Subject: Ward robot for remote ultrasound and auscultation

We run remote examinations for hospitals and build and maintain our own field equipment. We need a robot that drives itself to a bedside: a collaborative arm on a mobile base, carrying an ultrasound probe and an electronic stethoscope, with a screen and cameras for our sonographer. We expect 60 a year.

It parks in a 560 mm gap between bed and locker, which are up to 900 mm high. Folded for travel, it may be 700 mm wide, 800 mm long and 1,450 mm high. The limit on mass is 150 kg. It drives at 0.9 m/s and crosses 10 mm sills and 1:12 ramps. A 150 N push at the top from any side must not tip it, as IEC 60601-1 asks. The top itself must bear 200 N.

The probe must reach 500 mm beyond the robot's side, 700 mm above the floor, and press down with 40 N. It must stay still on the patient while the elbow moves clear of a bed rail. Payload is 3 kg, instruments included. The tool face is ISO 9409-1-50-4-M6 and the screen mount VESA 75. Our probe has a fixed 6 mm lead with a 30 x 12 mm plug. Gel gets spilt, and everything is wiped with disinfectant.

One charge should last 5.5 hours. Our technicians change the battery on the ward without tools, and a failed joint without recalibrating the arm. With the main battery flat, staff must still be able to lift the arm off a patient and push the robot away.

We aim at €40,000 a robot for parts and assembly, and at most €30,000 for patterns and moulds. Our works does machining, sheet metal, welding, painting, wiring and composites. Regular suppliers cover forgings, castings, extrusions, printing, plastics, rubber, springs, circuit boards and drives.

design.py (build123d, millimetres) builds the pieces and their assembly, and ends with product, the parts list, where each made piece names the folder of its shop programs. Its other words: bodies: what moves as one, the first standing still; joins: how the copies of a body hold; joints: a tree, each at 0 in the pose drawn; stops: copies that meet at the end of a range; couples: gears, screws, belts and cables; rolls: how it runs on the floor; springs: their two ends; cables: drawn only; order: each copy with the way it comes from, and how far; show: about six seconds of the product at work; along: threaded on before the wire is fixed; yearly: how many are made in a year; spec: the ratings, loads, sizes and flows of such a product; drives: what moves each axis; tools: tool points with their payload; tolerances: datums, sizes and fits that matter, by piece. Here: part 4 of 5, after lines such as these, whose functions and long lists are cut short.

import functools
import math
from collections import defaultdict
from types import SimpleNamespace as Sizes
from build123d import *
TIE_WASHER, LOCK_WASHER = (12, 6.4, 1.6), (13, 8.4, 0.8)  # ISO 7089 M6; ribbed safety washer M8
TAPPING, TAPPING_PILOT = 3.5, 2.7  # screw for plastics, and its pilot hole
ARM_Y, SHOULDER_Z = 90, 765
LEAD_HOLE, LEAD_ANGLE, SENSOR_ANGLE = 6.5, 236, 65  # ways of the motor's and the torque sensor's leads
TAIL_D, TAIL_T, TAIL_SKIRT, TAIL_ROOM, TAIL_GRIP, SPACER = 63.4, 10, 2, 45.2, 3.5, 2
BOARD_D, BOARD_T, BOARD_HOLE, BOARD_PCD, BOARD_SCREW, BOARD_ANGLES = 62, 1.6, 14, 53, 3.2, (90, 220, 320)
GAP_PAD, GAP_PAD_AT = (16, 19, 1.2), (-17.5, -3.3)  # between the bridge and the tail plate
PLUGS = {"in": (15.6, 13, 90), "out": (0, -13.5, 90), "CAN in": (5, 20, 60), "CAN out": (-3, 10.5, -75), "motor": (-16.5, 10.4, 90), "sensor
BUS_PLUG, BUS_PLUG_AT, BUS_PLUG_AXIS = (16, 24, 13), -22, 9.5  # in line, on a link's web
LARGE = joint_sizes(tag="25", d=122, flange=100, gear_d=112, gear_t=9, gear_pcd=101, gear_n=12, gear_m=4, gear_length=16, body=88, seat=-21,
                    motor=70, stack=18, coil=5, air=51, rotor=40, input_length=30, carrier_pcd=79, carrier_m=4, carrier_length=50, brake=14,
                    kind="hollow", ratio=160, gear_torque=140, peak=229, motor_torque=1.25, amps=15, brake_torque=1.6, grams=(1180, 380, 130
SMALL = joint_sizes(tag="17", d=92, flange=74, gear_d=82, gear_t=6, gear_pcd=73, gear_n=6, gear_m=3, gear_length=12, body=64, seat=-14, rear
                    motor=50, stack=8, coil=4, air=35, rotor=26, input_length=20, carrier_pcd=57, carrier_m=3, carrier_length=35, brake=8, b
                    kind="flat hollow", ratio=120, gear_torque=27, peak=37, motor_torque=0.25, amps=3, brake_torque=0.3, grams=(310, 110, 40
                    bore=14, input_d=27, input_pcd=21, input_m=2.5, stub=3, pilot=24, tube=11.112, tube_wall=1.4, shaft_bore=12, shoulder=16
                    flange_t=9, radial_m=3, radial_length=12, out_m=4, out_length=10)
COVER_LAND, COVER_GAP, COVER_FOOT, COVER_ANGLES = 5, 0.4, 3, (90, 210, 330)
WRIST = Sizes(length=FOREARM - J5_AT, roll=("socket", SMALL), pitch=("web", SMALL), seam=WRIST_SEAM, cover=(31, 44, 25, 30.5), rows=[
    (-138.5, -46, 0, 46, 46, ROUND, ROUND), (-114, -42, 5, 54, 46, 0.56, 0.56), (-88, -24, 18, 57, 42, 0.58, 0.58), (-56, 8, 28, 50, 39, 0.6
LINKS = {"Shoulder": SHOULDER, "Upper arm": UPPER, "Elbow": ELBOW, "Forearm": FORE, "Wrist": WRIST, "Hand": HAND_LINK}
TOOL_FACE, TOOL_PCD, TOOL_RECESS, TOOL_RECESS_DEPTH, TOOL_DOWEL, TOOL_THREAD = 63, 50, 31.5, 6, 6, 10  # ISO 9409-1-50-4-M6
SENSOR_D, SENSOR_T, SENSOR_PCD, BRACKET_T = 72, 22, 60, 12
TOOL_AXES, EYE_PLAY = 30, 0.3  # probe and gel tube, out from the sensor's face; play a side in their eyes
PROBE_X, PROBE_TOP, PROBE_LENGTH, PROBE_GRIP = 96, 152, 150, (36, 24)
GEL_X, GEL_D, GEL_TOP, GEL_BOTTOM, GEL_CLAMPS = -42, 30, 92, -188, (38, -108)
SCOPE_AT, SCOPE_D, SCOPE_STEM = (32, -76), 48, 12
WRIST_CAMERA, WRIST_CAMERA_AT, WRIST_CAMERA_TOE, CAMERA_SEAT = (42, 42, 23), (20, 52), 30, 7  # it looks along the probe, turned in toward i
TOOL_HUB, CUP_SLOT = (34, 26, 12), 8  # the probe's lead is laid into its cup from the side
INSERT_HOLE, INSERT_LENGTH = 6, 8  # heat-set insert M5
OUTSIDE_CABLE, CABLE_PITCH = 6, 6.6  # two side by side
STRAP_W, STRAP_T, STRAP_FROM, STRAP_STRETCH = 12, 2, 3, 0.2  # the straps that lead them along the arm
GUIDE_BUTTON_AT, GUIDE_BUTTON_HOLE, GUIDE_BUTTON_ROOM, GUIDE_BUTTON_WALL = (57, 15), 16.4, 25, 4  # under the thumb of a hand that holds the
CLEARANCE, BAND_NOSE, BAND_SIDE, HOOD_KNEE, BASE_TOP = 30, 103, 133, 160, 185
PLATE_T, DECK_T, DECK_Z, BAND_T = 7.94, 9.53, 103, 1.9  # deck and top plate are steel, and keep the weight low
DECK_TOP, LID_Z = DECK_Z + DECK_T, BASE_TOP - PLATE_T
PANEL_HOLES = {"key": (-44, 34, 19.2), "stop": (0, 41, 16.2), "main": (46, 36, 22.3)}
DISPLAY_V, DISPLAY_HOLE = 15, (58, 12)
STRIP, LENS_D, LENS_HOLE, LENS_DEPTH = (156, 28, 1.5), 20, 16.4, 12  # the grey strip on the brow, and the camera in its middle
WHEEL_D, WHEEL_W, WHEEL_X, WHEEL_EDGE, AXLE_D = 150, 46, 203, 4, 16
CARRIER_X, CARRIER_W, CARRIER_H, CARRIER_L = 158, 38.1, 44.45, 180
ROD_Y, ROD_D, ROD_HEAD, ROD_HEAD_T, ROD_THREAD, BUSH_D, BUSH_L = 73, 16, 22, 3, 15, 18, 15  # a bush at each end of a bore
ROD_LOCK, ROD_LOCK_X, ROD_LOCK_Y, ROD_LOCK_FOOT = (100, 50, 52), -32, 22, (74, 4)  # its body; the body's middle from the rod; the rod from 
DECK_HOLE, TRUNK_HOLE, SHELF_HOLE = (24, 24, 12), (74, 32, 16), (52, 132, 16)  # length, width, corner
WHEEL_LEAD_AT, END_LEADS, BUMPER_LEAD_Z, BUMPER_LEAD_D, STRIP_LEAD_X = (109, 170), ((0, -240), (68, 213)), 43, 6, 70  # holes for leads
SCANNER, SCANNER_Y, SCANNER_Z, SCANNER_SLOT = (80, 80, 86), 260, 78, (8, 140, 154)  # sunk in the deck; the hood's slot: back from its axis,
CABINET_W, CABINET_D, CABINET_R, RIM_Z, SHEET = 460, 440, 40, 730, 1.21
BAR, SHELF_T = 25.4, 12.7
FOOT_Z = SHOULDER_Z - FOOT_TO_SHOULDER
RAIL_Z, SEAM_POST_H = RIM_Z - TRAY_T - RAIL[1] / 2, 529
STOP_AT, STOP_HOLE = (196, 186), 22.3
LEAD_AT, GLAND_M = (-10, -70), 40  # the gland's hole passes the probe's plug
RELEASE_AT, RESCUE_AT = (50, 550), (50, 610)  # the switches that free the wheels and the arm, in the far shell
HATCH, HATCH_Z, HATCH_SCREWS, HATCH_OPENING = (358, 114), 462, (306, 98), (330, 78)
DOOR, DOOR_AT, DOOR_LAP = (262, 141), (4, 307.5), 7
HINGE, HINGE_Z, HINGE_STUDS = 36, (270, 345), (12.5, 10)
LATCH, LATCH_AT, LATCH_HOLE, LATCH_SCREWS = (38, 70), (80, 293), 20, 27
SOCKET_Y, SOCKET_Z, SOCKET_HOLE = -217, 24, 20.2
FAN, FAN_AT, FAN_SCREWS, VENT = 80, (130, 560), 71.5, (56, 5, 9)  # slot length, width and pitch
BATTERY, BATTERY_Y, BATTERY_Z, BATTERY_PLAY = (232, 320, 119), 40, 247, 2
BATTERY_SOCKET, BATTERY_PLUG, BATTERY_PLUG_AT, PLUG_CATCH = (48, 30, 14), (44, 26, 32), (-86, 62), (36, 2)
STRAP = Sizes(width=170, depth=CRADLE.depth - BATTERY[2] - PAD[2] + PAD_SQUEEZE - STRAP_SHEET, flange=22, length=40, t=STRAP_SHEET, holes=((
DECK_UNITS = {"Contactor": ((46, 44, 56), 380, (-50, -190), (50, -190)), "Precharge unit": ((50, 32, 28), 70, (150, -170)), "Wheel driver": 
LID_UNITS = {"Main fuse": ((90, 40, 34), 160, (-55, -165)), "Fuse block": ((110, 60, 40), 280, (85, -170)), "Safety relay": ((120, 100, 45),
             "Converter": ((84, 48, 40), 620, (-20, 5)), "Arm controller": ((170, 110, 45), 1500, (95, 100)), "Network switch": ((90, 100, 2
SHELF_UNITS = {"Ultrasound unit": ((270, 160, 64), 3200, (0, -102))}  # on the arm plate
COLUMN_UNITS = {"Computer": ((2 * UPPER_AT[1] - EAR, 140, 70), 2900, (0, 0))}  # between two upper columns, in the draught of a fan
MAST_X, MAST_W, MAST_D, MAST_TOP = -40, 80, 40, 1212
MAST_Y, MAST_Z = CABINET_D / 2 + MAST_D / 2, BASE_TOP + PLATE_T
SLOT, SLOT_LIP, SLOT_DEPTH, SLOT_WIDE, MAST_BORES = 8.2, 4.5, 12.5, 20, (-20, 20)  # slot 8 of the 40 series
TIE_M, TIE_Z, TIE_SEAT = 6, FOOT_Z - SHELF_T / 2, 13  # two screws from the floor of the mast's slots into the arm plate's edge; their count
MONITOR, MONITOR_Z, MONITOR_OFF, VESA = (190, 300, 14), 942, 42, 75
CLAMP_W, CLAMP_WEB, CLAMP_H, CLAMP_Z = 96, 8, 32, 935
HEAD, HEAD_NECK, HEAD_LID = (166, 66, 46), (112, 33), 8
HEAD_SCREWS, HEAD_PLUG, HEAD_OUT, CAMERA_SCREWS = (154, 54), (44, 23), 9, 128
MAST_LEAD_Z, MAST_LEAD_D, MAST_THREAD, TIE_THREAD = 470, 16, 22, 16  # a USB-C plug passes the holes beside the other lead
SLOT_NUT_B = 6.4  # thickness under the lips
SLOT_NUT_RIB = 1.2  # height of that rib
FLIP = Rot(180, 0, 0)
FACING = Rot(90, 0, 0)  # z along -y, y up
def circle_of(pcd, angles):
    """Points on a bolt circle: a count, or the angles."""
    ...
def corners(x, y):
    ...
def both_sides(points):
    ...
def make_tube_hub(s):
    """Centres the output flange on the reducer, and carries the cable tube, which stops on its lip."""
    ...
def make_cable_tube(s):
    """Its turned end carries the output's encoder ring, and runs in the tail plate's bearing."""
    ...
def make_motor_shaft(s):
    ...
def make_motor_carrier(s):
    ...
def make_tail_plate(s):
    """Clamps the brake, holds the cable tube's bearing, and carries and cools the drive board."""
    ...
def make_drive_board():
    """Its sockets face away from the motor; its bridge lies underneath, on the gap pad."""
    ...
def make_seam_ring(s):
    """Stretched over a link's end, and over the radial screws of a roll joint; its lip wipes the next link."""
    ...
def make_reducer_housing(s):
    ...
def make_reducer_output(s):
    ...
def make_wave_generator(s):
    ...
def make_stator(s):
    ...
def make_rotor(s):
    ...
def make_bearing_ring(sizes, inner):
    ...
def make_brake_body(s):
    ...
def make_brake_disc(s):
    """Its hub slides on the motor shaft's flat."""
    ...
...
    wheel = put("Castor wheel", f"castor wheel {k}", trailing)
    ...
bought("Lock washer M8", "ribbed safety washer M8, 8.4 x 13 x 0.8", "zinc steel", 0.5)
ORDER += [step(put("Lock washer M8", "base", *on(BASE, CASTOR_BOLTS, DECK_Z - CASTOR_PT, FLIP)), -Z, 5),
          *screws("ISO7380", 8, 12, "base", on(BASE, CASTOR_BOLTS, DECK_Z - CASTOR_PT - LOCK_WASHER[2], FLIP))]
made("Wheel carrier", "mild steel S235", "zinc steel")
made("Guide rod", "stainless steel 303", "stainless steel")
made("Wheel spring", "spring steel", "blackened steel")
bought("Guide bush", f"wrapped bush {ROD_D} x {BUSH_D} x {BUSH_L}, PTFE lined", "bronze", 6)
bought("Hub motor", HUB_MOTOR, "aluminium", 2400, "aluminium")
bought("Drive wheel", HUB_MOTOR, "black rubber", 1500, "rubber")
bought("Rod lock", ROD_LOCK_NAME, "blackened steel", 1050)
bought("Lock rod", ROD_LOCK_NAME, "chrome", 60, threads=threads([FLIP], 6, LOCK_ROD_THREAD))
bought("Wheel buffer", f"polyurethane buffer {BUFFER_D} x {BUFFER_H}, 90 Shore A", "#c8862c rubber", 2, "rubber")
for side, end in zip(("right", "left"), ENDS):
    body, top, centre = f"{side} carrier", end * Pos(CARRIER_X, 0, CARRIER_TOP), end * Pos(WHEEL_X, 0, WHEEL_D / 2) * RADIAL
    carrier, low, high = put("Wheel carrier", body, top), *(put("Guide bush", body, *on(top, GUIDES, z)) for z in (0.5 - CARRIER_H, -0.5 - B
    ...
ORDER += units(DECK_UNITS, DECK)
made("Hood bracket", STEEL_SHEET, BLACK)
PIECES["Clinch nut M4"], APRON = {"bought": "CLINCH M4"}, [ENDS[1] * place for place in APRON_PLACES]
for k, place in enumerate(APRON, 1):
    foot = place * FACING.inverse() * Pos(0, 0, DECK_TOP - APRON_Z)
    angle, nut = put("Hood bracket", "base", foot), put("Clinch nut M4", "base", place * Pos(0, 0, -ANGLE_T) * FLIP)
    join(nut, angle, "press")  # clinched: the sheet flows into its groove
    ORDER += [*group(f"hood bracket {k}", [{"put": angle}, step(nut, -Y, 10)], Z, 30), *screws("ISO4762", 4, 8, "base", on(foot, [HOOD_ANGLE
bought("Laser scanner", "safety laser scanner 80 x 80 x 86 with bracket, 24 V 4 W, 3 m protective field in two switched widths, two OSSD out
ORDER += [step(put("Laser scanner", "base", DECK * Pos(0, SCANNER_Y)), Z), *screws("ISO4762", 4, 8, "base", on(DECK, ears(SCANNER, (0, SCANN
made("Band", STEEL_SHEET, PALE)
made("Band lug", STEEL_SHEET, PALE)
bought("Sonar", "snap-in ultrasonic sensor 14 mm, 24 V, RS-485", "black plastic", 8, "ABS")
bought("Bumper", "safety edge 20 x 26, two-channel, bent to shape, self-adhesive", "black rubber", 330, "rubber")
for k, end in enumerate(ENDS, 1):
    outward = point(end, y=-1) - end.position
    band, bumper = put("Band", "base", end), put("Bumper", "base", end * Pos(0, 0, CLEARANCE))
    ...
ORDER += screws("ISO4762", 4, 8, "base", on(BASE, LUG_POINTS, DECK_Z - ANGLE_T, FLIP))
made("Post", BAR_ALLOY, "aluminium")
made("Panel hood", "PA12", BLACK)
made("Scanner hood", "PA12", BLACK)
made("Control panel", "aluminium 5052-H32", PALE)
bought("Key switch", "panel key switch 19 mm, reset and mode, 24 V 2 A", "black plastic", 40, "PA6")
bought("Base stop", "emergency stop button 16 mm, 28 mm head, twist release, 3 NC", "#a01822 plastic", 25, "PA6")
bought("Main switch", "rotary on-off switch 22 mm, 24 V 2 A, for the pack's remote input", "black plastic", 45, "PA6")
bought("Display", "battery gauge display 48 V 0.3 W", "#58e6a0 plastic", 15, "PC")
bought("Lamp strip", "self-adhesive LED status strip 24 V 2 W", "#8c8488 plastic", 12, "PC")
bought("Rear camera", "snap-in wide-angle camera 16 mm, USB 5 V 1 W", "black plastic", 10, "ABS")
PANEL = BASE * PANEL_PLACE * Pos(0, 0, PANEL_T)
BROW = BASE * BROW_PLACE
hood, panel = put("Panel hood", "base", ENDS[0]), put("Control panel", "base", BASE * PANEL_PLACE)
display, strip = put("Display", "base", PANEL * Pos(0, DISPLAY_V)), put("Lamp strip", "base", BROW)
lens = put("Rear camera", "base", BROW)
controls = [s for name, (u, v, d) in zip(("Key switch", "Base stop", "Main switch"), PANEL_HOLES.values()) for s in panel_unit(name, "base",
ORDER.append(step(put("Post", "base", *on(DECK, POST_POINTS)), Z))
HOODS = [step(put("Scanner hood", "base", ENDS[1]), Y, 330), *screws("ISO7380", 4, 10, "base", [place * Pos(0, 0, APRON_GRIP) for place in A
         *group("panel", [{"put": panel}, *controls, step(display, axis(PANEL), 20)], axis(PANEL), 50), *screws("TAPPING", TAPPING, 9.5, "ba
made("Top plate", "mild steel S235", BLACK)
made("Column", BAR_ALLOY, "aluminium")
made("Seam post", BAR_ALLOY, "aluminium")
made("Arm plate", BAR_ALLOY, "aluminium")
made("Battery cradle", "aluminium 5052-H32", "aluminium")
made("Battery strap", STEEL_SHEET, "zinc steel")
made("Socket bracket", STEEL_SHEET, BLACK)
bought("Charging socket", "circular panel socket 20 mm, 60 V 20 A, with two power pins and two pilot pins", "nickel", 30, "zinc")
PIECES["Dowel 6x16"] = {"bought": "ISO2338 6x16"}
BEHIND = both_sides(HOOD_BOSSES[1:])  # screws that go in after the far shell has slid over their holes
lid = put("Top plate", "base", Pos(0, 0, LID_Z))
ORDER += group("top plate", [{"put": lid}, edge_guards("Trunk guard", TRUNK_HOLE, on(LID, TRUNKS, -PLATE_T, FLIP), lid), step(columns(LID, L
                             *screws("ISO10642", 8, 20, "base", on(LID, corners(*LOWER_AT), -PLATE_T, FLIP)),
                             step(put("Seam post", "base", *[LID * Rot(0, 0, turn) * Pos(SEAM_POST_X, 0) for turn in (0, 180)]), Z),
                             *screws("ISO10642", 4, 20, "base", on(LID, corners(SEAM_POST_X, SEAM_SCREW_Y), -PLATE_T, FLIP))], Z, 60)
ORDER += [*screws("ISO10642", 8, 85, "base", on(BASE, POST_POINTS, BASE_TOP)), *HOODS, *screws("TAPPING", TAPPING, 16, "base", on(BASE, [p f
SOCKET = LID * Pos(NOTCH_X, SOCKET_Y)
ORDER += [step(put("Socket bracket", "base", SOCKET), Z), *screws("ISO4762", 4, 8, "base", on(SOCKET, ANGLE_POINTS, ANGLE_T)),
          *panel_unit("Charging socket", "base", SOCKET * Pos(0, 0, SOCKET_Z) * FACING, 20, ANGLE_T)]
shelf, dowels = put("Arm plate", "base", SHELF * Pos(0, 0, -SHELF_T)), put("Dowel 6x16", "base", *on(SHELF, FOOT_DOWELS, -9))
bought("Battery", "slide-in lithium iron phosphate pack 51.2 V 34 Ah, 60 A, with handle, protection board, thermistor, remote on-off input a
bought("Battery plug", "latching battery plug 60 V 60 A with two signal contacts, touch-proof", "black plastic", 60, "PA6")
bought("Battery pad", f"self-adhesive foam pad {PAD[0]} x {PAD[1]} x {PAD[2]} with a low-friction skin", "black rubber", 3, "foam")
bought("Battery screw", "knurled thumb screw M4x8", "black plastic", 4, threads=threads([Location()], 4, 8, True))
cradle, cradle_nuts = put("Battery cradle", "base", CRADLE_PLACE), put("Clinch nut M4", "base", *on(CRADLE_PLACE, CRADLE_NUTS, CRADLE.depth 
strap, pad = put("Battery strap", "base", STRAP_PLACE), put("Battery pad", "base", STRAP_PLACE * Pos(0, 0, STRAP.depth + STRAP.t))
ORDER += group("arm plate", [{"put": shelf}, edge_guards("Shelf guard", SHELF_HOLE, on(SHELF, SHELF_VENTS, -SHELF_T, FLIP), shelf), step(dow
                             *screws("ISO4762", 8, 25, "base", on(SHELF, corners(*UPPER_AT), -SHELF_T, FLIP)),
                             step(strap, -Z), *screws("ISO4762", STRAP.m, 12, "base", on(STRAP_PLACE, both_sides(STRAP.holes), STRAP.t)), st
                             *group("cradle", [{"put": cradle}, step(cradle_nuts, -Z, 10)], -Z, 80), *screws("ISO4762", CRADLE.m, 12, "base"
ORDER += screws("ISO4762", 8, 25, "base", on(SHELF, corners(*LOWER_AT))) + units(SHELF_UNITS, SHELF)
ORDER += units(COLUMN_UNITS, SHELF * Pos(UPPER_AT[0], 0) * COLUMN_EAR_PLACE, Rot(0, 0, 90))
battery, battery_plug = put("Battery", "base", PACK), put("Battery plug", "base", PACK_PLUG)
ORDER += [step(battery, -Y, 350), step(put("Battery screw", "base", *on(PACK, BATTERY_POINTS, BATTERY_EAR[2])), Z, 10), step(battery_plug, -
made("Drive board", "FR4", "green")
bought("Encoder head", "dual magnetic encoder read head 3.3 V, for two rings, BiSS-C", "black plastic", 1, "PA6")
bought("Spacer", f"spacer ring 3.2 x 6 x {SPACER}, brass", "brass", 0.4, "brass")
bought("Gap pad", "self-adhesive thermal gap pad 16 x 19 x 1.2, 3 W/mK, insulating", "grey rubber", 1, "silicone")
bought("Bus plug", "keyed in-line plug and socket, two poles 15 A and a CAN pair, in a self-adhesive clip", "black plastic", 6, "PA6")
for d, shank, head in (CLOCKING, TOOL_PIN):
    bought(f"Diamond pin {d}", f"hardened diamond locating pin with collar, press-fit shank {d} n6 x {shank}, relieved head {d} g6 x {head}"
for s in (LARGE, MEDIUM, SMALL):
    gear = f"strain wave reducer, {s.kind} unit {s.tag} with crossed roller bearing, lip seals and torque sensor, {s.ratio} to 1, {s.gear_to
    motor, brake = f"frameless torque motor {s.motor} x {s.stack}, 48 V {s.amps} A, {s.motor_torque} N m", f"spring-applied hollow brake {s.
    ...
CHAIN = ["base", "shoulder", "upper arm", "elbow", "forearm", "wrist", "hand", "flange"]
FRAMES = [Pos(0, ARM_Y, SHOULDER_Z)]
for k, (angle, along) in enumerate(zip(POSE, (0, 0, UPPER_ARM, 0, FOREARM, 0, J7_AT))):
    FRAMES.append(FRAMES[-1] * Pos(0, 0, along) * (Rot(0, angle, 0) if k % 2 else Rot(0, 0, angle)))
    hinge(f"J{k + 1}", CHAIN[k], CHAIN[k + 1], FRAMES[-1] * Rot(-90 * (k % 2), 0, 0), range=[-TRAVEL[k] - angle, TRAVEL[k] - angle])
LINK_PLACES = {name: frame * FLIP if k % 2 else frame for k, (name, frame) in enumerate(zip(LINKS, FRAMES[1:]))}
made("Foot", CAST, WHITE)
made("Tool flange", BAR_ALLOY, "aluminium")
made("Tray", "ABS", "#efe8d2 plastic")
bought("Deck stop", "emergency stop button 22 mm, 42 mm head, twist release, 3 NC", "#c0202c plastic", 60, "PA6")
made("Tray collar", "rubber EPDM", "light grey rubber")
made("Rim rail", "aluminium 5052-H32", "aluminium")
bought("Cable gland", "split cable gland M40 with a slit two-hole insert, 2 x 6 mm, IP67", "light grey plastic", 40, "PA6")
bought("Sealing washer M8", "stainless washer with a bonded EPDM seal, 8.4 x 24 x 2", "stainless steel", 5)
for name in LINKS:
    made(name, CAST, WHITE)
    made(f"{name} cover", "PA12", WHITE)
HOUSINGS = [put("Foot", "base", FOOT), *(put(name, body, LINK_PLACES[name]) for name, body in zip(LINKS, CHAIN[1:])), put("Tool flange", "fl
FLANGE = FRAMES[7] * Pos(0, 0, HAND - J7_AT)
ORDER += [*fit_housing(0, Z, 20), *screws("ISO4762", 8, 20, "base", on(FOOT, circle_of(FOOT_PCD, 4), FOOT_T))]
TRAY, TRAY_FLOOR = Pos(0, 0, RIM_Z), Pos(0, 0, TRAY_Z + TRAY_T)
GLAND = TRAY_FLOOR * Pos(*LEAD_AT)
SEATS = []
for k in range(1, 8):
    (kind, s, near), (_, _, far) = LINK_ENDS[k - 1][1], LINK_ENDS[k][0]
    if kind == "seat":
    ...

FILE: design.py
for (name, link), body in zip(LINKS.items(), CHAIN[1:]):
    floor = LINK_PLACES[name] * cover_place(link)
    if link.pitch[0] == "web":
        plug = put("Bus plug", body, LINK_PLACES[name] * Pos(0, link.seam + link.pitch[1].web, BUS_PLUG_AT) * Rot(-90, 0, 0))
        join(plug, [f"{name}-1"], "glue")
        ORDER.append({"put": plug, "path": [listed(axis(floor) * 0.5), listed(axis(LINK_PLACES[name]) * 12), listed(axis(floor) * 45)]})
    ORDER += [step(put(f"{name} cover", body, LINK_PLACES[name]), axis(floor), 25), *screws("ISO4762", 3, 8, body, on(floor, circle_of(2 * link.cover[3], COVER_ANGLES), COVER_FOOT), 24)]

# ---------------------------------------------------------------- tool
TOOL = FLANGE * Pos(0, 0, SENSOR_T)
made("Tool bracket", "PA12", WHITE)
bought("Force sensor", "six-axis force sensor 500 N 15 N m, 12 to 60 V 2 W, CAN with terminator, and a two-channel button input", "aluminium", 210, "aluminium", threads=threads(on(Location(), circle_of(SENSOR_PCD, (0, 90, 180, 270)), SENSOR_T), 4, 8))
bought("Probe", "convex ultrasound probe 3.5 MHz, with a fixed 6 mm lead and a 30 x 12 plug", "white plastic", 160, "ABS")
bought("Gel tube", "ultrasound gel dispenser 30 mm with pump, 12 V 2 W", "#dfe3e6 plastic", 170, "PP")
bought("Stethoscope", "electronic stethoscope head 48 mm, USB 5 V", "black plastic", 60, "ABS")
bought("Wrist camera", "short-range depth camera 42 x 42 x 23, USB 5 V 2 W", "aluminium", 60, "aluminium", threads=threads(on(FLIP, WRIST_CAMERA_SCREWS), 3, 6))
bought("Thumb screw", "knurled thumb screw M5x25 with a nylon tip", "black plastic", 6, threads=threads([Location()], 5, 25, True))
bought("Guide button", "flat push button 16 mm, springs back, 2 NO, IP67", "stainless steel", 12, "stainless steel")
bought("Tool hub", "self-adhesive USB hub with a pump output, 12 V 8 W", "light grey plastic", 15, "ABS")
tool_up = axis(TOOL * upright(0, 0))

ORDER += [step(put("Force sensor", "flange", FLANGE), axis(TOOL), 15), *screws("ISO4762", 6, 20, "flange", on(FLANGE, circle_of(TOOL_PCD, 4), 12))]
bracket, hub = put("Tool bracket", "flange", TOOL), put("Tool hub", "flange", TOOL * Pos(0, 0, BRACKET_T))
PIECES["Insert"], inserts = {"bought": f"INSERT M5x{INSERT_LENGTH}"}, put("Insert", "flange", *on(TOOL, TOOL_SCREWS, 0, FLIP))
join(inserts, bracket, "press")  # melted in, knurl and all
join(hub, bracket, "glue")
thumbs = [TOOL * Pos(x, y, TOOL_AXES - d / 2 + EYE_PLAY - 25) * FLIP for (x, y), d in zip(TOOL_SCREWS, TOOL_GRIPS)]
GUIDE_BUTTON = TOOL * Pos(*GUIDE_BUTTON_AT, BRACKET_T)
CLAMPED = TOOL * Pos(0, 0, EYE_PLAY)  # the thumb screws push each instrument against the far side of its eye
ORDER += group("tool", [{"put": bracket}, step(inserts, -axis(TOOL), 15), step(hub, axis(TOOL), 50), step(put("Wrist camera", "flange", TOOL * WRIST_CAMERA_PLACE), axis(TOOL), 50),
                        *screws("ISO4762", 3, 12, "flange", on(TOOL * WRIST_CAMERA_PLACE, WRIST_CAMERA_SCREWS, -CAMERA_SEAT, FLIP)), step(put("Thumb screw", "flange", *thumbs), -axis(TOOL), 30),
                        *panel_unit("Guide button", "flange", GUIDE_BUTTON, 16, GUIDE_BUTTON_WALL)], axis(TOOL), 30)
ORDER += [*screws_on_washers("ISO4762", 4, 20, on(TOOL, circle_of(SENSOR_PCD, (0, 90, 180, 270)), BRACKET_T), "flange", 40),
          step(put("Probe", "flange", CLAMPED * upright(PROBE_X, PROBE_FOOT)), tool_up, 50), step(put("Gel tube", "flange", CLAMPED * upright(GEL_X, GEL_BOTTOM)), tool_up, 250),
          step(put("Stethoscope", "flange", CLAMPED * Pos(*SCOPE_AT, TOOL_AXES)), -tool_up, 30)]
EYES = []
STRAPS = [(name, body, LINKS[name].roll[1], LINK_PLACES[name] * Pos(0, 0, STRAP_FROM - LINKS[name].length) * Rot(0, 0, 180)) for name, body in (("Upper arm", "upper arm"), ("Forearm", "forearm"), ("Hand", "hand"))]
STRAPS.append(("Tool flange", "flange", SMALL, FRAMES[7] * Pos(0, 0, SMALL.flange_t + STRAP_FROM) * Rot(0, 0, 200)))  # takes the cables' pull ahead of the force sensor
for k, (name, body, s, place) in enumerate(STRAPS):
    piece, lie = (f"Cable strap {s.d}", "side by side") if k < 2 else ("Wrist strap", "one over the other")
    bought(piece, f"non-slip hook-and-loop cable strap {s.d} x {STRAP_W} with a rubber clip that grips two 6 mm cables {lie}", "white rubber", 10, "rubber")
    strap = put(piece, body, place)
    join(strap, [f"{name}-1"], "tie")
    ORDER.append({"put": strap, "in_place": "tied"})
    EYES.append((body, place * Pos(strap_eye(s), 0, STRAP_W / 2)))

# ---------------------------------------------------------------- cabinet shell
for name in ("Near shell", "Far shell", "Hatch", "Door"):
    made(name, STEEL_SHEET, WHITE)
PIECES["Nut M4"], PIECES["Washer M4"] = {"bought": "ISO4032 M4"}, {"bought": "ISO7089 M4"}
LATCH_NAME, HINGE_NAME = "quarter-turn latch 38 x 70 with detent", "stud hinge 36 x 36, zinc"
bought("Fan", "axial fan 80 x 80 x 25, 12 V 2 W", "black plastic", 80, "PBT-GF30", threads=threads(on(FLIP, corners(FAN_SCREWS / 2, FAN_SCREWS / 2)), 4, 25))
for name, side in (("Fixed leaf", -1), ("Moving leaf", 1)):
    bought(name, HINGE_NAME, "#8d8688 paint", 22, "zinc", threads=threads(on(Location(), [(side * HINGE_STUDS[0], y) for y in (-HINGE_STUDS[1], HINGE_STUDS[1])], SHEET * (side > 0)), 4, 6.5, True))
bought("Latch body", LATCH_NAME, "black plastic", 35, "PA6-GF30", threads=threads(on(FLIP, [(0, -LATCH_SCREWS), (0, LATCH_SCREWS)]), 3, 6.5))
bought("Latch knob", LATCH_NAME, "black plastic", 20, "zinc", threads=threads([Pos(0, 0, -10.2) * FLIP], 4, 10))
bought("Latch tongue", "cranked tongue for a quarter-turn latch", "zinc steel", 14)
FRONT, BACK = Pos(0, -CABINET_D / 2) * FACING, Pos(0, CABINET_D / 2) * FACING
DOOR_FACE = FRONT * Pos(0, 0, SHEET)
LOCK = DOOR_FACE * Pos(*LATCH_AT)
near, clinched = put("Near shell", "base", Location()), put("Clinch nut M4", "base", *on(FRONT, HATCH_POINTS, -SHEET, FLIP))
door, lock = put("Door", "door", FRONT * Pos(*DOOR_AT)), put("Latch body", "door", LOCK) + put("Latch knob", "latch", LOCK)
leaves = [put("Fixed leaf", "base", place) + put("Moving leaf", "door", place) for place in on(FRONT, [(HINGE_X, z) for z in HINGE_Z])]
join(clinched, near, "press")  # clinched: the sheet flows into their groove
ORDER += group("near shell", [{"put": near}, step(clinched, Y, 10), step(door, -Y, 10), *(step(pair, -Y, 15) for pair in leaves),
                              step(put("Nut M4", "base", *on(FRONT, hinge_studs(-1), -SHEET, FLIP)) + put("Nut M4", "door", *on(FRONT, hinge_studs(1), 0, FLIP)), Y, 15),
                              step(lock, -Y, 20), *screws("ISO7380", 3, 6, "door", on(LOCK, [(0, -LATCH_SCREWS), (0, LATCH_SCREWS)], -SHEET, FLIP)),
                              step(put("Latch tongue", "latch", LOCK), Y, 15), step(put("Washer M4", "latch", LOCK * Pos(0, 0, -10.2) * FLIP), Y, 15),
                              *screws("ISO4762", 4, 8, "latch", [LOCK * Pos(0, 0, -11) * FLIP])], -Y, 240)
RELEASE, RESCUE = on(BACK, [RELEASE_AT, RESCUE_AT], 0, FLIP)
bought("Release switch", "key switch 22 mm that springs back to off, 24 V 6 A, 1 NO and 2 NC", "black plastic", 55, "PA6")
bought("Rescue switch", "two-way selector 22 mm, 24 V 10 A, 1 NO and 2 NC", "#d8b020 plastic", 45, "PA6")
ORDER += group("far shell", [{"put": put("Far shell", "base", Location())}, *panel_unit("Release switch", "base", RELEASE, 22, SHEET), *panel_unit("Rescue switch", "base", RESCUE, 22, SHEET),
                             step(put("Fan", "base", *on(BACK, both_sides([FAN_AT]), SHEET)), -Y, 30), *screws("ISO7380", 4, 12, "base", on(BACK, FAN_POINTS, 0, FLIP))], Y, 240)
ORDER += screws("ISO7380", 5, 10, "base", on_sides(COLUMN_SPOTS)) + screws("ISO7380", 4, 10, "base", on_sides(SEAM_SPOTS) + on(BACK, [(x, RAIL_Z) for x in RAIL_BACK_X], 0, FLIP))
ORDER += screws("TAPPING", TAPPING, 16, "base", on(BASE, BEHIND, BASE_TOP))
ORDER += [step(put("Hatch", "base", FRONT * Pos(0, HATCH_Z)), -Y, 20), *screws("ISO7380", 4, 6, "base", on(FRONT, HATCH_POINTS, SHEET))]
hinge("door", "base", "door", FRONT * Pos(HINGE_X, DOOR_AT[1], KNUCKLE) * FACING, range=[0, 180], after={"latch": 90}, holds_by="hand")
hinge("latch", "door", "latch", LOCK, holds_by=lock)
STOPS += [{"joint": "door", "at": 0, "between": door + near}, {"joint": "door", "at": 180, "between": leaves[0]}]

# ---------------------------------------------------------------- mast
MAST = Pos(MAST_X, MAST_Y)
HEAD_PLACE, CLAMP, SCREEN = MAST * Pos(0, 0, MAST_TOP), MAST * Pos(0, 0, CLAMP_Z), MAST * Pos(0, MAST_D / 2 + MONITOR_OFF, MONITOR_Z) * FACING
OUTWARD, BORES = Rot(-90, 0, 0), [(x, 0) for x in MAST_BORES]
made("Mast", "aluminium 6063-T6", "#dcdcda anodised aluminium")
made("Mast foot", BAR_ALLOY, "aluminium")
for name in ("Monitor clamp", "Head", "Head lid"):
    made(name, "PA12", WHITE)
bought("Slot nut", "T-slot nut for profile, slot 8, M6, drop-in with ball, steel", "zinc steel", 13.8, "mild steel", threads=threads([Pos(0, 0, SLOT_NUT_RIB)], 6, SLOT_NUT_RIB + SLOT_NUT_B))
bought("Monitor", "touch monitor 13 inch, USB-C, 12 V 10 W, VESA 75", "black plastic", 900, "ABS", threads=threads(on(Location(), corners(VESA / 2, VESA / 2)), 4, 8))
bought("Depth camera", "depth camera 140 x 30 x 32, USB-C 5 V 4 W", "dark grey paint", 180, "aluminium", threads=threads(on(FLIP, both_sides([(CAMERA_SCREWS / 2, 0)])), 4, 8))
bought("Hole plug", "blanking plug 12 mm", "dark grey plastic", 1, "PA6")
ORDER += group("mast", [{"put": put("Mast", "base", MAST * Pos(0, 0, MAST_Z))}, step(put("Mast foot", "base", MAST * LID), -Z), *screws("ISO10642", 8, 25, "base", on(MAST * LID, BORES, 0, FLIP))], Z, 60)
bought("Cable bush", "slit rubber cable bush for a 16 mm hole, bore 13.6", "black rubber", 1, "rubber")
bushes = put("Cable bush", "base", Pos(MAST_X, CABINET_D / 2 - SHEET, MAST_LEAD_Z) * FACING, MAST * Pos(0, MAST_D / 2, MONITOR_Z) * OUTWARD)
join(bushes, ["Mast-1"], "press")
PIECES["Washer M6"], TIES = {"bought": "ISO7089 M6"}, MAST * Pos(0, MAST_D / 2 - SLOT_DEPTH, TIE_Z) * OUTWARD
ORDER += [*screws("ISO4762", 6, 16, "base", on(LID, MAST_FOOT_POINTS, PLATE_T)), step(put("Washer M6", "base", *on(TIES, BORES)), Y, 30), *screws("ISO4762", TIE_M, 40, "base", on(TIES, BORES, TIE_WASHER[2]), 16),
          step(bushes[:1], -Y, 15), step(bushes[1:], Y, 15), step(put("Slot nut", "base", *on(CLAMP * FACING, BORES, MAST_D / 2 - SLOT_LIP, Rot(0, 0, 90))), Z, 300)]
ORDER += group("monitor", [{"put": put("Monitor clamp", "base", CLAMP)}, step(put("Monitor", "base", SCREEN), Y), *screws("ISO4762", 4, 12, "base", on(SCREEN, corners(VESA / 2, VESA / 2), 6))], Z, 440)
head, plug = put("Head", "base", HEAD_PLACE), put("Hole plug", "base", HEAD_PLACE * Pos(HEAD_PLUG[0], -MAST_D / 2 - 4, HEAD_PLUG[1]) * FACING)
join(plug, head, "snap")
ORDER += [*screws_on_washers("ISO7380", 6, 20, on(CLAMP * FACING, BORES, MAST_D / 2 + CLAMP_WEB)), step(head, Z), step(plug, -Y, 10), *screws_on_washers("ISO4762", 8, 25, on(HEAD_PLACE, BORES, 8)),
          step(put("Depth camera", "base", HEAD_PLACE * Pos(0, CAMERA_Y, HEAD_NECK[1] + 4)), Z), *screws("ISO4762", 4, 10, "base", on(HEAD_PLACE, both_sides([(CAMERA_SCREWS / 2, CAMERA_Y)]), HEAD_NECK[1], FLIP)),
          step(put("Head lid", "base", HEAD_PLACE * Pos(0, 0, HEAD_TOP)), Z), *screws("TAPPING", TAPPING, 13, "base", on(HEAD_PLACE, HEAD_POINTS, HEAD_TOP + 4))]


# ================================================================ cables
CABLES = []
RED, BLUE, GREY, YELLOW, SLEEVE = "red rubber", "blue rubber", "grey rubber", "yellow rubber", "#d9d8c8 rubber"
BEND = 3.4  # radius of a bend over the cable's diameter
WIRE, WIRE_PITCH, PLUG_Z = 2.2, 2.4, BOARD_T + 2
BUS_RISER, MOTOR_RISER, SENSOR_RISER, BRAKE_RISER = (15, 28.5), 29.5, 31.2, 26  # where the leads come up through the notches


def lay(d, finish, stops, radius=0):
    """A cable along (body, point) corners, each of them rounded."""
    legs = [b - a for (_, a), (_, b) in zip(stops, stops[1:])]
    through = [(*stops[0], legs[0])]
    for k, (body, corner) in enumerate(stops[1:-1]):
        before, after = legs[k].normalized(), legs[k + 1].normalized()
        half = math.acos(min(1, before.dot(after))) / 2
        if half < 0.01:
            through.append((body, corner, after))
            continue
        room = min(legs[i].length * (0.95 if i in (0, len(legs) - 1) else 0.48) for i in (k, k + 1))
        reach = min(radius * math.tan(half), room) if radius else BEND * d * math.tan(half)
        middle = [(body, corner + (after - before).normalized() * reach * math.tan(half / 2), before + after)] * (half > 0.45)
        through += [(body, corner - before * reach, before), *middle, (body, corner + after * reach, after)]
    through.append((*stops[-1], legs[-1]))
    CABLES.append({"d": d, "finish": finish, "through": [[body, listed(at), listed(way.normalized())] for body, at, way in through]})


# ---------------------------------------------------------------- inside the arm
def line(body, place, *corners):
    """Corners (y, z) in the plane x = 0 of a place, with the direction in which wires lie side by side."""
    return [(body, point(place, 0, y, z), point(place, x=1) - place.position) for y, z in corners]


def beside(centre, offset):
    stops, last = [], centre[0][2]
    for body, at, across in centre:
        last = across if across.dot(last) >= 0 else -across
        stops.append((body, at + last * offset))
    return stops


def side_by_side(d, finishes, centre, pitch=0.0):
    for k, finish in enumerate(finishes):
        lay(d, finish, beside(centre, pitch * (k - (len(finishes) - 1) / 2)))


def board_of(k):
    s, seat, housed, _, _ = SEATS[k - 1]
    return housed, seat * Pos(0, 0, s.board) * FLIP


def over_board(k, shift, *corners):
    """Corners (y, height over the board's underside) of joint k, in a plane that is shifted or turned."""
    housed, board = board_of(k)
    return line(housed, board * shift, *corners)


def into_socket(k, plug, *ys):
    x, mouth, _ = PLUGS[plug]
    return over_board(k, Pos(x, 0), *[(y, PLUG_Z) for y in (*ys, mouth)])


def through_tube(k):
    """From over a joint's board to its output face; the wires twist along the tube."""
    _, _, housed, socket, carried = SEATS[k - 1]
    start, end = over_board(k, Location(), (0, PLUG_Z), (0, -12)), line(carried, socket, (0, 0))
    (_, a, first), (_, b, last) = start[-1], end[0]
    return [*start, (housed, (a + b) / 2, (first + last * math.copysign(1, first.dot(last))).normalized()), *end]


def in_link(name, *corners):
    return line(CHAIN[1 + list(LINKS).index(name)], LINK_PLACES[name], *corners)


def round_motor(k, name):
    """From the board of a pitch joint, past its brake and behind its motor, into the link's limb."""
    link, (x, y) = LINKS[name], BUS_RISER
    behind = link.cover[0] - COVER_LAND - 5 + link.seam + link.pitch[1].board
    return over_board(k, Pos(x, 0), (y, PLUG_Z), (y, behind), (68, behind))


def off_board(k):
    """From the board of a roll joint, which faces the hollow of its link."""
    x, y = BUS_RISER
    return over_board(k, Pos(x, 0), (y, PLUG_Z), (y, PLUG_Z + 16))


def on_web(name, *zs):
    """Corners in line with a link's bus plug."""
    link = LINKS[name]
    return in_link(name, *[(link.seam + link.pitch[1].web + BUS_PLUG_AXIS, z) for z in zs])


def bus(first, centre, last):
    """The screened CAN pair, 48 V and 0 V; an end is a (joint, socket), or None where it stops at a plug or unit."""
    for k, finish in enumerate((BLUE, RED, "black rubber")):
        stops = beside(centre, WIRE_PITCH * (k - 1))
        for end, at in ((first, 0), (last, -1)):
            if end:
                (housed, board), (x, y, _) = board_of(end[0]), PLUGS[end[1] if k else f"CAN {end[1]}"]
                mouth = housed, point(board, Plane(board).to_local_coords(stops[at][1]).X if k else x, y, PLUG_Z)
                stops = stops + [mouth] if at else [mouth] + stops
        lay(WIRE, finish, stops)


CONTROLLER_TOP, BUS_Z = BASE_TOP + LID_UNITS["Arm controller"][0][2], BATTERY_Z + BATTERY[2] + 8  # over the battery, and out through a window of its cradle
PLUG_HEAD, PLUG_LIMB = BUS_PLUG_AT + BUS_PLUG[1] / 2, BUS_PLUG_AT - BUS_PLUG[1] / 2
UNDER_FOOT = [corner for turn, z in ((0, FOOT_Z + 25), (-45, FOOT_Z), (-90, FOOT_Z - 25), (-90, BUS_Z)) for corner in line("base", Pos(0, ARM_Y - 15) * Rot(0, 0, turn), (0, z))]
bus((1, "in"), off_board(1) + UNDER_FOOT + line("base", Pos(0, ARM_Y - 15) * Rot(0, 0, -90), (140, BUS_Z), (140, CONTROLLER_TOP)), None)
for k, name, web in ((2, "Shoulder", "Upper arm"), (4, "Elbow", "Forearm")):
    bus((k, "in"), round_motor(k, name) + in_link(name, (0, 30 - LINKS[name].length)) + through_tube(k - 1)[::-1], (k - 1, "out"))
    bus((k, "out"), through_tube(k) + on_web(web, 0, PLUG_HEAD), None)
    bus((k + 1, "in"), off_board(k + 1) + on_web(web, -72, PLUG_LIMB), None)
bus((5, "out"), through_tube(5) + in_link("Wrist", (0, 24 - WRIST.length)) + on_web("Wrist", -85, PLUG_LIMB), None)
bus((6, "out"), through_tube(6) + on_web("Wrist", 0, PLUG_HEAD), None)
bus((7, "in"), off_board(7) + round_motor(6, "Hand")[::-1], (6, "in"))
bus((7, "out"), through_tube(7) + line("flange", FLANGE, (0, 6)), None)
for k, (s, seat, housed, _, _) in enumerate(SEATS, 1):
    winding, back, tail = s.board - s.stack_top + s.stack + s.coil, s.board - s.back, -TAIL_T - SPACER
    phases = over_board(k, Rot(0, 0, -LEAD_ANGLE - 90), (s.lead_r, winding), *[(s.lead_r, back + 1.5), (MOTOR_RISER, tail + 1.5)] * (s.lead_r < MOTOR_RISER - 1))
    side_by_side(1.8, (YELLOW, BLUE, GREY), phases + into_socket(k, "motor", -MOTOR_RISER * math.sin(math.radians(LEAD_ANGLE))), 1.9)
    side_by_side(1, (RED, "black rubber"), over_board(k, Pos(PLUGS["brake"][0], 0), (-BRAKE_RISER, tail)) + into_socket(k, "brake", -BRAKE_RISER), 1.1)
    sensor = over_board(k, Rot(0, 0, -SENSOR_ANGLE - 90), (s.carrier_pcd / 2, s.board - s.rear), (s.carrier_pcd / 2, back + 3), (SENSOR_RISER, tail + 1), (SENSOR_RISER, PLUG_Z))
    side_by_side(1.5, (GREY,), sensor + into_socket(k, "sensor"))

# ---------------------------------------------------------------- base, cabinet and mast
UNIT_SIZES = {name: size for table in (DECK_UNITS, LID_UNITS, SHELF_UNITS) for name, (size, *_) in table.items()} | {"Laser scanner": SCANNER, "Battery plug": BATTERY_PLUG}
UNIT_SIZES |= {"Computer": (0, COLUMN_UNITS["Computer"][0][0]), "Rod lock": (0, ROD_LOCK[1])}  # their terminals look along y


def on_side(name, side, along, z, copy=0):
    """A terminal on a side ("+x", "-y") of a boxed unit, at that y or x and height."""
    k = "xy".index(side[1])
    face = tuple(PLACES[name][copy].position)[k] + float(side[0] + "1") * UNIT_SIZES[name][k] / 2
    return [("base", Vector(along, face, z) if k else Vector(face, along, z))]


def stub(place, x, y, z, out, body="base"):
    """A terminal, and the straight piece of cable that leaves it along z."""
    return [(body, point(place, x, y, z)), (body, point(place, x, y, z + out))]


def on_panel(key, x=0):
    u, v, _ = PANEL_HOLES[key]
    return stub(PANEL, u + x, v, -38 if key == "stop" else -36, -18)


def on_sonar(k, x):
    return stub(PLACES["Sonar"][k], x, 0, -12, -12)


def on_bumper(k):
    return [("base", point(ENDS[k] * BUMPER_LEAD, 0, y, z)) for y, z in ((0, 0), (0, -20), (22, -20))]


def on_fan(k):
    return stub(PLACES["Fan"][k] * Pos(0, 0, 14) * FACING, 0, 0, FAN / 2, 15)


def hub_lead(side):
    """From a hub motor's axle along its carrier, free to follow the wheel, and up through the deck to the driver."""
    body, (x, y), low, high = f"{'right' if side > 0 else 'left'} carrier", WHEEL_LEAD_AT, WHEEL_D / 2, DECK_TOP + 30
    corners_of_lead = ((body, CARRIER_X - CARRIER_W / 2 - 2, 0, low), (body, x, 0, low), ("base", x, y, low), ("base", x, y, high), ("base", UNIT_SIZES["Wheel driver"][0] / 2, y, high))
    return [(owner, point(BASE, side * a, b, c)) for owner, a, b, c in corners_of_lead]


def down_mast(x, y, *top):
    """From corners (y, z) at the top, down the mast's void and into the cabinet."""
    return [("base", point(MAST, x, b, z)) for b, z in (*top, (y, top[-1][1]), (y, MAST_LEAD_Z), (-60 - 4 * y, MAST_LEAD_Z))]


def route(start, moves, end):
    """Straight moves such as "z150 x-40 y" between two terminals; a bare letter goes to the far terminal's coordinate."""
    stops = list(start)
    for move in moves.split():
        at, k = list(stops[-1][1]), "xyz".index(move[0])
        at[k] = float(move[1:]) if move[1:] else tuple(end[-1][1])[k]
        stops.append(("base", Vector(at)))
    return stops + end[::-1]


def run(d, finish, start, moves, end):
    lay(d, finish, route(start, moves, end))


def two_leads(stops, place=Location()):
    """Plus and minus side by side, along a way that is square to a place's axes."""
    apart = point(place, 0.5, 0.5, 0.5) - place.position
    for side, finish in ((1, RED), (-1, "black rubber")):
        leads = [(body, at + apart * side) for body, at in stops]
        for end, next_in in ((0, 1), (-1, -2)):
            way = (stops[end][1] - stops[next_in][1]).normalized()
            leads[end] = stops[end][0], leads[end][1] - way * way.dot(apart) * side
        lay(1.2, finish, leads)

INLET, CAMERA_Z = SOCKET * Pos(0, 0, SOCKET_Z) * FACING, MAST_TOP + HEAD_NECK[1] + 20
for side in (-1, 1):
    lay(8, "black rubber", hub_lead(side))
# 48 V
run(4.5, RED, on_side("Battery plug", "-x", -150, 309), "x-140 z", on_side("Main fuse", "-x", -150, 200))
run(4.5, "black rubber", on_side("Battery plug", "-x", -156, 309), "x-140 z", on_side("Main fuse", "-x", -156, 200))
run(4.5, RED, on_side("Main fuse", "+y", -75, 195), "y-30 x-130 z y", on_side("Contactor", "-x", -130, 160))
run(4.5, RED, on_side("Contactor", "+x", -140, 125), "", on_side("Contactor", "-x", -140, 125, 1))
run(4.5, RED, on_side("Contactor", "+y", 35, 150, 1), "", on_side("Wheel driver", "-y", 35, 150))
run(4.5, "black rubber", on_side("Main fuse", "+y", -68, 193), "y-15 x-105 z x", on_side("Wheel driver", "-y", -35, 150))
run(3, RED, on_side("Contactor", "+x", -130, 160, 1), "x y5 z", on_side("Arm controller", "-y", 100, 195))
run(3, "black rubber", on_side("Main fuse", "+x", -155, 195), "x", on_side("Arm controller", "-y", 27, 195))
run(2.5, GREY, on_side("Contactor", "+x", -130, 125, 1), "", on_side("Precharge unit", "-x", -130, 125))
run(3, RED, on_side("Main fuse", "+x", -170, 195), "", on_side("Fuse block", "-x", -170, 195))
run(3, "black rubber", on_side("Main fuse", "+x", -165, 195), "", on_side("Fuse block", "-x", -165, 195))
run(3, RED, on_side("Fuse block", "-x", -150, 220), "x", on_side("Converter", "-y", 15, 220))
run(3, "black rubber", on_side("Fuse block", "-x", -155, 220), "x", on_side("Converter", "-y", 10, 220))
run(3, RED, on_side("Main fuse", "-x", -178, 212), "x", stub(INLET, 3.5, 3, -16, -12))
run(3, "black rubber", on_side("Main fuse", "-x", -172, 212), "x", stub(INLET, -3.5, 3, -16, -12))
run(2, GREY, on_side("Fuse block", "+y", 45, 203), "y-32 x-137 z165 y-171 z x", stub(PANEL, -22, DISPLAY_V + 3, -10, -10))
run(2.5, GREY, on_side("Battery plug", "-x", -162, 309), "x-185 z215 y-18 x-158 z155 y-178 x z", on_panel("main"))
# Stop circuit
run(3, YELLOW, on_side("Safety relay", "-x", -25, 206), "x-117 z y", on_side("Contactor", "-x", -135, 150))
run(3, YELLOW, on_side("Safety relay", "+y", 115, 195), "y0 z y", on_side("Contactor", "+x", -135, 160, 1))
run(2.5, YELLOW, on_side("Safety relay", "+y", 150, 195), "y0 z", on_side("Precharge unit", "+y", 150, 125))
run(3, YELLOW, on_side("Safety relay", "+y", 110, 195), "y0 z y", on_panel("stop"))
run(2.5, YELLOW, on_side("Safety relay", "-x", -25, 216), "x-122 z y", on_panel("key"))
run(3, YELLOW, on_side("Safety relay", "+y", 165, 225), "y30 z430 y x", stub(TRAY, STOP_AT[0] + 3, STOP_AT[1], -38, -17))
run(2.5, YELLOW, on_side("Safety relay", "+y", 105, 195), "y5 z172 y-178 x y-200 z", on_bumper(0))
run(2.5, YELLOW, on_side("Safety relay", "+y", 145, 195), "y9 z128 x66 y256 z y", on_bumper(1))
run(3, YELLOW, on_side("Safety relay", "+y", 90, 195), "", on_side("Arm controller", "-y", 90, 195))
run(4, YELLOW, on_side("Safety relay", "+y", 110, 200), "y12 z x", on_side("Wheel driver", "-y", 25, 140))
run(4, YELLOW, on_side("Safety relay", "+y", 125, 195), "y5 z x60 y", on_side("Laser scanner", "+x", 315, 118))
run(2, YELLOW, on_side("Safety relay", "-x", -50, 225), "x-190 y-165 z x", stub(INLET, 0, -4, -16, -12))
run(2.5, YELLOW, on_side("Safety relay", "+y", 140, 195), "y8 z", on_side("Rod lock", "-y", 140, 150))
run(2.5, YELLOW, on_side("Safety relay", "-x", -25, 226), "x-142 z", on_side("Rod lock", "-y", -142, 150, 1))
run(3, YELLOW, on_side("Safety relay", "+y", 160, 225), "y36 z436 x81 y z", stub(RELEASE, 4, -4, -36, -16))
run(3, YELLOW, on_side("Safety relay", "+y", 155, 220), "y20 x180 z442 x93 y z", stub(RESCUE, 4, -4, -36, -16))
# Suspension locks, wheel release and arm rescue
run(3, GREY, on_side("Rod lock", "+y", 90, 132), "y150 x", on_side("Wheel driver", "-y", 8, 132))
run(3, GREY, on_side("Rod lock", "+y", -90, 132, 1), "y150 x", on_side("Wheel driver", "-y", -8, 132))
run(2.5, YELLOW, on_side("Release battery", "+y", -160, 230), "y-40 z446 y x", stub(TRAY, STOP_AT[0] - 3, STOP_AT[1] - 6, -38, -17))
run(2.5, YELLOW, on_side("Release battery", "+y", -150, 195), "y-12 z148 y-182 x", on_panel("stop", -4))
run(4, GREY, on_side("Release battery", "+y", -165, 228), "y-30 z455 y x15 z", stub(RESCUE, -4, -4, -36, -16))
run(3, GREY, stub(RESCUE, -4, 4, -36, -14), "", stub(RELEASE, -4, -4, -36, -14))
run(4, GREY, on_side("Arm controller", "+x", 55, 220), "x196 z456 x87 y z", stub(RESCUE, 4, 4, -36, -16))
run(3, GREY, on_side("Wheel driver", "-y", 0, 146), "y18 x158 z212 x186 z450 x76 y z", stub(RELEASE, 4, 4, -36, -16))
# 24 V and 12 V
run(6, GREY, on_side("Converter", "-y", -5, 212), "y-75 x", on_side("Fuse block", "+y", 38, 212))
run(3, GREY, on_side("Fuse block", "+x", -160, 195), "x", on_side("Safety relay", "-y", 155, 195))
run(3, GREY, on_side("Fuse block", "+y", 45, 195), "", on_side("Arm controller", "-y", 45, 195))
run(4, GREY, on_side("Fuse block", "+x", -175, 220), "x185 y-40 z470 x155 y-135 z", on_side("Computer", "-y", 155, 520))
run(3, GREY, on_side("Fuse block", "+y", 40, 199), "y-55 x", on_side("Network switch", "-y", -88, 199))
run(4, GREY, on_side("Fuse block", "+x", -190, 220), "x215 z y", on_side("Ultrasound unit", "+x", -160, 435))
run(3, GREY, on_side("Fuse block", "+y", 40, 205), "y", on_side("Release battery", "+x", -115, 205))
two_leads(route(on_side("Fuse block", "-x", -190, 221), "x-215 z y", on_fan(0)))
two_leads(route(on_side("Fuse block", "+x", -190, 215), "x155 y-205 z428 y x", on_fan(1)))
two_leads(route(on_side("Arm controller", "-y", 105, 195), "y20 z y", stub(BROW, STRIP_LEAD_X, 0, 0, -16)))
# Data
run(3, BLUE, on_side("Arm controller", "-y", 115, 195), "y24 z x", on_side("Wheel driver", "-y", 16, 135))
run(4, BLUE, on_side("Network switch", "-y", -173, 205), "y20 z480 x-140 z y-135 x", on_side("Computer", "-y", 120, 520))
run(4, BLUE, on_side("Network switch", "+x", 145, 195), "", on_side("Arm controller", "-x", 145, 195))
run(4, BLUE, on_side("Network switch", "-y", -168, 205), "y40 z x", on_side("Ultrasound unit", "+y", -105, 435))
run(4, BLUE, on_side("Network switch", "+y", -100, 195), "y200 x-70 z x-100 y", on_side("Laser scanner", "-x", 315, 118))
run(4, "black rubber", on_side("Computer", "+y", 110, 505), "y z", down_mast(2.3, 4, (MAST_D / 2 + MONITOR_OFF, MONITOR_Z)))
run(4, "black rubber", on_side("Computer", "+y", 120, 505), "y190 x z", down_mast(-2.3, -6, (CAMERA_Y - 15, CAMERA_Z)))
run(3, "black rubber", on_side("Computer", "-y", 140, 530), "y-145 z480 x198 y5 z205 x160 z169 y-100 x10 z y-205", stub(BROW, 0, 0, -LENS_DEPTH, -12))
run(2, GREY, on_side("Arm controller", "-y", 120, 195), "y0 z119 y-100 x5 y-190 z y-235 x", on_sonar(2, 0))
run(2, GREY, on_side("Arm controller", "-y", 130, 195), "y14 z124 x71 y259 z y320 x", on_sonar(4, 0))
ULTRASOUND_TOP = FOOT_Z + UNIT_SIZES["Ultrasound unit"][2]
PROBE_FEED = stub(GLAND, 0, CABLE_PITCH / 2, ULTRASOUND_TOP - GLAND.position.Z, 100)
HUB_FEED = route(on_side("Computer", "-y", 110, 540), "y-150 x", stub(GLAND, 0, -CABLE_PITCH / 2, 0, 540 - GLAND.position.Z))
for first in (0, 4):  # the sonars of each end hang on one bus
    for a, moves, b in ((1, "", 0), (0, "z68 x", 2), (2, "", 3)):
        run(2, GREY, on_sonar(first + a, 3), moves, on_sonar(first + b, -3))

# ---------------------------------------------------------------- outside the arm: the probe's cable and the tool hub's, side by side
HUB_TOP = BRACKET_T + TOOL_HUB[2] / 2


def along_arm(side):
    """From the gland through the straps' clips, each of which grips. A loop in the tray is the slack for J1 and J2, one round the elbow for J3 and J4; one hangs beside the hand for J5 and J6, and one at J7 for a full turn each way."""
    y = side * CABLE_PITCH / 2
    (_, upper), (_, fore), (_, hand), (_, flange) = EYES
    free = lambda body, *corners: [(body, point(Pos(*at) * Rot(0, 0, turn), y=y)) for *at, turn in corners]
    eye = lambda body, place, way, turn=0: [(body, point(place * Rot(0, 0, turn), 0, y, way * z)) for z in (-22, 22)]
    lying = GLAND.position.Z + OUTSIDE_CABLE / 2 + 0.5
    return [*free("base", (*LEAD_AT, 706, 0), (55, -85, 700, -45), (75, -145, lying, -105), (5, -180, lying, -170), (-110, -160, lying, 140), (-135, -60, lying, 90), (-115, 30, 675, 80)),
            *free("shoulder", (-100, 60, 765, 30)), *free("upper arm", (-114, 66, 838, 0)), *eye("upper arm", upper, -1), *free("elbow", (-304, 120, 950, 0), (-358, 140, 1012, 0)),  # the loop bows to the far side, for the length that wraps the bent elbow as J3 rolls
            *free("forearm", (-346, 140, 1094, 0), (-290, 124, 1148, 0), (-202, 108, 1162, 0)), *eye("forearm", fore, -1), *free("wrist", (30, 96, 1228, 5), (100, 100, 1248, 5)),
            *free("hand", (186, 104, 1226, 35), (198, 124, 1170, 80), (198, 135, 1105, 90), (196, 195, 1105, 90), (188, 203, 1190, 90)), *eye("hand", hand, -1, 90), *free("hand", (214, 338, 1140, 90), (210, 322, 1040, 90), (198, 262, 1010, 90), (190, 218, 1075, 90), (188, 232, 1148, 90)), *eye("flange", flange, 1, 90)]


for side, feed, tail in ((1, PROBE_FEED, [(-36, -46, -10), (70, -70, -12), (PROBE_X, -66, TOOL_AXES), (PROBE_X, PROBE_FOOT, TOOL_AXES)]),
                         (-1, HUB_FEED, [(-50, -58, -20), (-4, -70, -16), (-4, -62, 54), (-8, 0, 56), (-8, 0, BRACKET_T + TOOL_HUB[2])])):
    lay(OUTSIDE_CABLE, SLEEVE, feed + along_arm(side) + [("flange", point(TOOL, *at)) for at in tail], 120)
lay(2, GREY, [("flange", point(TOOL, 12, y, HUB_TOP)) for y in (TOOL_HUB[1] / 2, 24)] + [("flange", point(TOOL * WRIST_CAMERA_PLACE, *at)) for at in ((32, 12, -14), (32, 12, 10), (WRIST_CAMERA[0] / 2, 12, 10))])
lay(2, GREY, [("flange", point(TOOL, *at)) for at in ((TOOL_HUB[0] / 2, -6, HUB_TOP - 2), (SCOPE_AT[0], -6, HUB_TOP - 2), (SCOPE_AT[0], -6, TOOL_AXES + 2), (SCOPE_AT[0], SCOPE_AT[1] + 50, TOOL_AXES + 2))])
lay(2, GREY, stub(GUIDE_BUTTON, 0, 0, -16, -9, "flange") + [("flange", point(TOOL, *(SENSOR_D / 2 * v / math.hypot(*GUIDE_BUTTON_AT) for v in GUIDE_BUTTON_AT), BRACKET_T - 25))])
two_leads([("flange", point(TOOL, *at)) for at in ((-8, -TOOL_HUB[1] / 2, HUB_TOP), (-8, -50, HUB_TOP), (-8, -50, TOOL_AXES), (GEL_X + GEL_D / 2, -50, TOOL_AXES))], TOOL)


def copies(name, piece):
    return [place * piece for place in PLACES[name]]


if __name__ == "__main__":
    assembly = Compound(children=[
        *copies("Deck", make_deck()),  # Deck
        *copies("Deck guard", make_edge_guard(DECK_HOLE, DECK_T)),  # Deck guard
        *copies("Ballast plate", make_ballast_plate()),  # Ballast plate
        *copies("Castor wheel", make_castor_wheel()),  # Castor wheel
        *copies("Castor plate", make_castor_plate()),  # Castor plate
        *copies("Castor fork", make_castor_fork()),  # Castor fork
        *copies("Wheel carrier", make_wheel_carrier()),  # Wheel carrier
        *copies("Guide bush", make_tube(BUSH_D, ROD_D + 0.02, BUSH_L)),  # Guide bush
        *copies("Hub motor", make_hub_axle()),  # Hub motor
        *copies("Drive wheel", make_drive_wheel()),  # Drive wheel
        *copies("Guide rod", make_guide_rod()),  # Guide rod
        *copies("Wheel spring", make_wheel_spring()),  # Wheel spring
        *copies("Wheel buffer", make_wheel_buffer()),  # Wheel buffer
        *copies("Rod lock", make_rod_lock()),  # Rod lock
        *copies("Lock rod", make_lock_rod()),  # Lock rod
        *copies("Hood bracket", make_hood_bracket()),  # Hood bracket
        *copies("Battery strap", make_top_hat(STRAP)),  # Battery strap
        *copies("Battery pad", make_battery_pad()),  # Battery pad
        *copies("Main fuse", make_unit(LID_UNITS["Main fuse"][0])),  # Main fuse
        *copies("Fuse block", make_unit(LID_UNITS["Fuse block"][0])),  # Fuse block
        *copies("Release battery", make_unit(LID_UNITS["Release battery"][0])),  # Release battery
        *copies("Precharge unit", make_unit(DECK_UNITS["Precharge unit"][0])),  # Precharge unit
        *copies("Contactor", make_unit(DECK_UNITS["Contactor"][0])),  # Contactor
        *copies("Safety relay", make_unit(LID_UNITS["Safety relay"][0])),  # Safety relay
        *copies("Converter", make_unit(LID_UNITS["Converter"][0])),  # Converter
        *copies("Wheel driver", make_unit(DECK_UNITS["Wheel driver"][0])),  # Wheel driver
        *copies("Laser scanner", make_scanner()),  # Laser scanner
        *copies("Band", make_band()),  # Band
        *copies("Bumper", make_bumper()),  # Bumper
        *copies("Sonar", make_sonar()),  # Sonar
        *copies("Band lug", make_band_lug()),  # Band lug
        *copies("Panel hood", make_hood(True)),  # Panel hood
        *copies("Control panel", make_control_panel()),  # Control panel
        *copies("Display", make_display()),  # Display
        *copies("Lamp strip", make_lamp_strip()),  # Lamp strip
        *copies("Rear camera", make_rear_camera()),  # Rear camera
        *copies("Key switch", make_turn_switch(19, 25, (3, 20))),  # Key switch
        *copies("Base stop", make_stop_button(16, 28)),  # Base stop
        *copies("Main switch", make_turn_switch(22, 32, (34, 9))),  # Main switch
        *copies("Release switch", make_turn_switch(22, 30, (3, 20))),  # Release switch
        *copies("Rescue switch", make_turn_switch(22, 30, (8, 28))),  # Rescue switch
        *copies("Post", make_post()),  # Post
        *copies("Scanner hood", make_hood(False)),  # Scanner hood
        *copies("Top plate", make_top_plate()),  # Top plate
        *copies("Trunk guard", make_edge_guard(TRUNK_HOLE, PLATE_T)),  # Trunk guard
        *copies("Column", make_column()),  # Column
        *copies("Seam post", make_seam_post()),  # Seam post
        *copies("Computer", make_unit(COLUMN_UNITS["Computer"][0])),  # Computer
        *copies("Arm controller", make_unit(LID_UNITS["Arm controller"][0])),  # Arm controller
        *copies("Network switch", make_unit(LID_UNITS["Network switch"][0])),  # Network switch
        *copies("Socket bracket", make_socket_bracket()),  # Socket bracket
        *copies("Charging socket", make_socket()),  # Charging socket
        *copies("Arm plate", make_arm_plate()),  # Arm plate
        *copies("Shelf guard", make_edge_guard(SHELF_HOLE, SHELF_T)),  # Shelf guard
        *copies("Ultrasound unit", make_unit(SHELF_UNITS["Ultrasound unit"][0])),  # Ultrasound unit
        *copies("Foot", make_foot()),  # Foot
        *copies("Shoulder", make_link("Shoulder")),  # Shoulder
        *copies("Upper arm", make_link("Upper arm")),  # Upper arm
        *copies("Elbow", make_link("Elbow")),  # Elbow
        *copies("Forearm", make_link("Forearm")),  # Forearm
        *copies("Wrist", make_link("Wrist")),  # Wrist
        *copies("Hand", make_link("Hand")),  # Hand
        *copies("Tool flange", make_tool_flange()),  # Tool flange
        *copies("Reducer housing 25", make_reducer_housing(LARGE)),  # Reducer housing 25
        *copies("Reducer output 25", make_reducer_output(LARGE)),  # Reducer output 25
        *copies("Wave generator 25", make_wave_generator(LARGE)),  # Wave generator 25
        *copies("Motor shaft 25", make_motor_shaft(LARGE)),  # Motor shaft 25
        *copies("Rotor 25", make_rotor(LARGE)),  # Rotor 25
        *copies("Brake disc 25", make_brake_disc(LARGE)),  # Brake disc 25
        *copies("Motor encoder ring 25", make_motor_ring(LARGE)),  # Motor encoder ring 25
        *copies("Motor carrier 25", make_motor_carrier(LARGE)),  # Motor carrier 25
        *copies("Stator 25", make_stator(LARGE)),  # Stator 25
        *copies("Brake 25", make_brake_body(LARGE)),  # Brake 25
        *copies("Inner ring 6804", make_bearing_ring(LARGE.bearing, True)),  # Inner ring 6804
        *copies("Outer ring 6804", make_bearing_ring(LARGE.bearing, False)),  # Outer ring 6804
        *copies("Inner ring 6702", make_bearing_ring(LARGE.tube_bearing, True)),  # Inner ring 6702
        *copies("Outer ring 6702", make_bearing_ring(LARGE.tube_bearing, False)),  # Outer ring 6702
        *copies("Tail plate 21", make_tail_plate(LARGE)),  # Tail plate 21
        *copies("Tube hub 32", make_tube_hub(LARGE)),  # Tube hub 32
        *copies("Cable tube 25", make_cable_tube(LARGE)),  # Cable tube 25
        *copies("Output encoder ring 25", make_output_ring(LARGE)),  # Output encoder ring 25
        *copies("Seam ring 25", make_seam_ring(LARGE)),  # Seam ring 25
        *copies("Drive board", make_drive_board()),  # Drive board
        *copies("Encoder head", make_encoder_head()),  # Encoder head
        *copies("Spacer", make_tube(6, BOARD_SCREW, SPACER)),  # Spacer
        *copies("Gap pad", make_block(GAP_PAD)),  # Gap pad
        *copies("Bus plug", make_bus_plug()),  # Bus plug
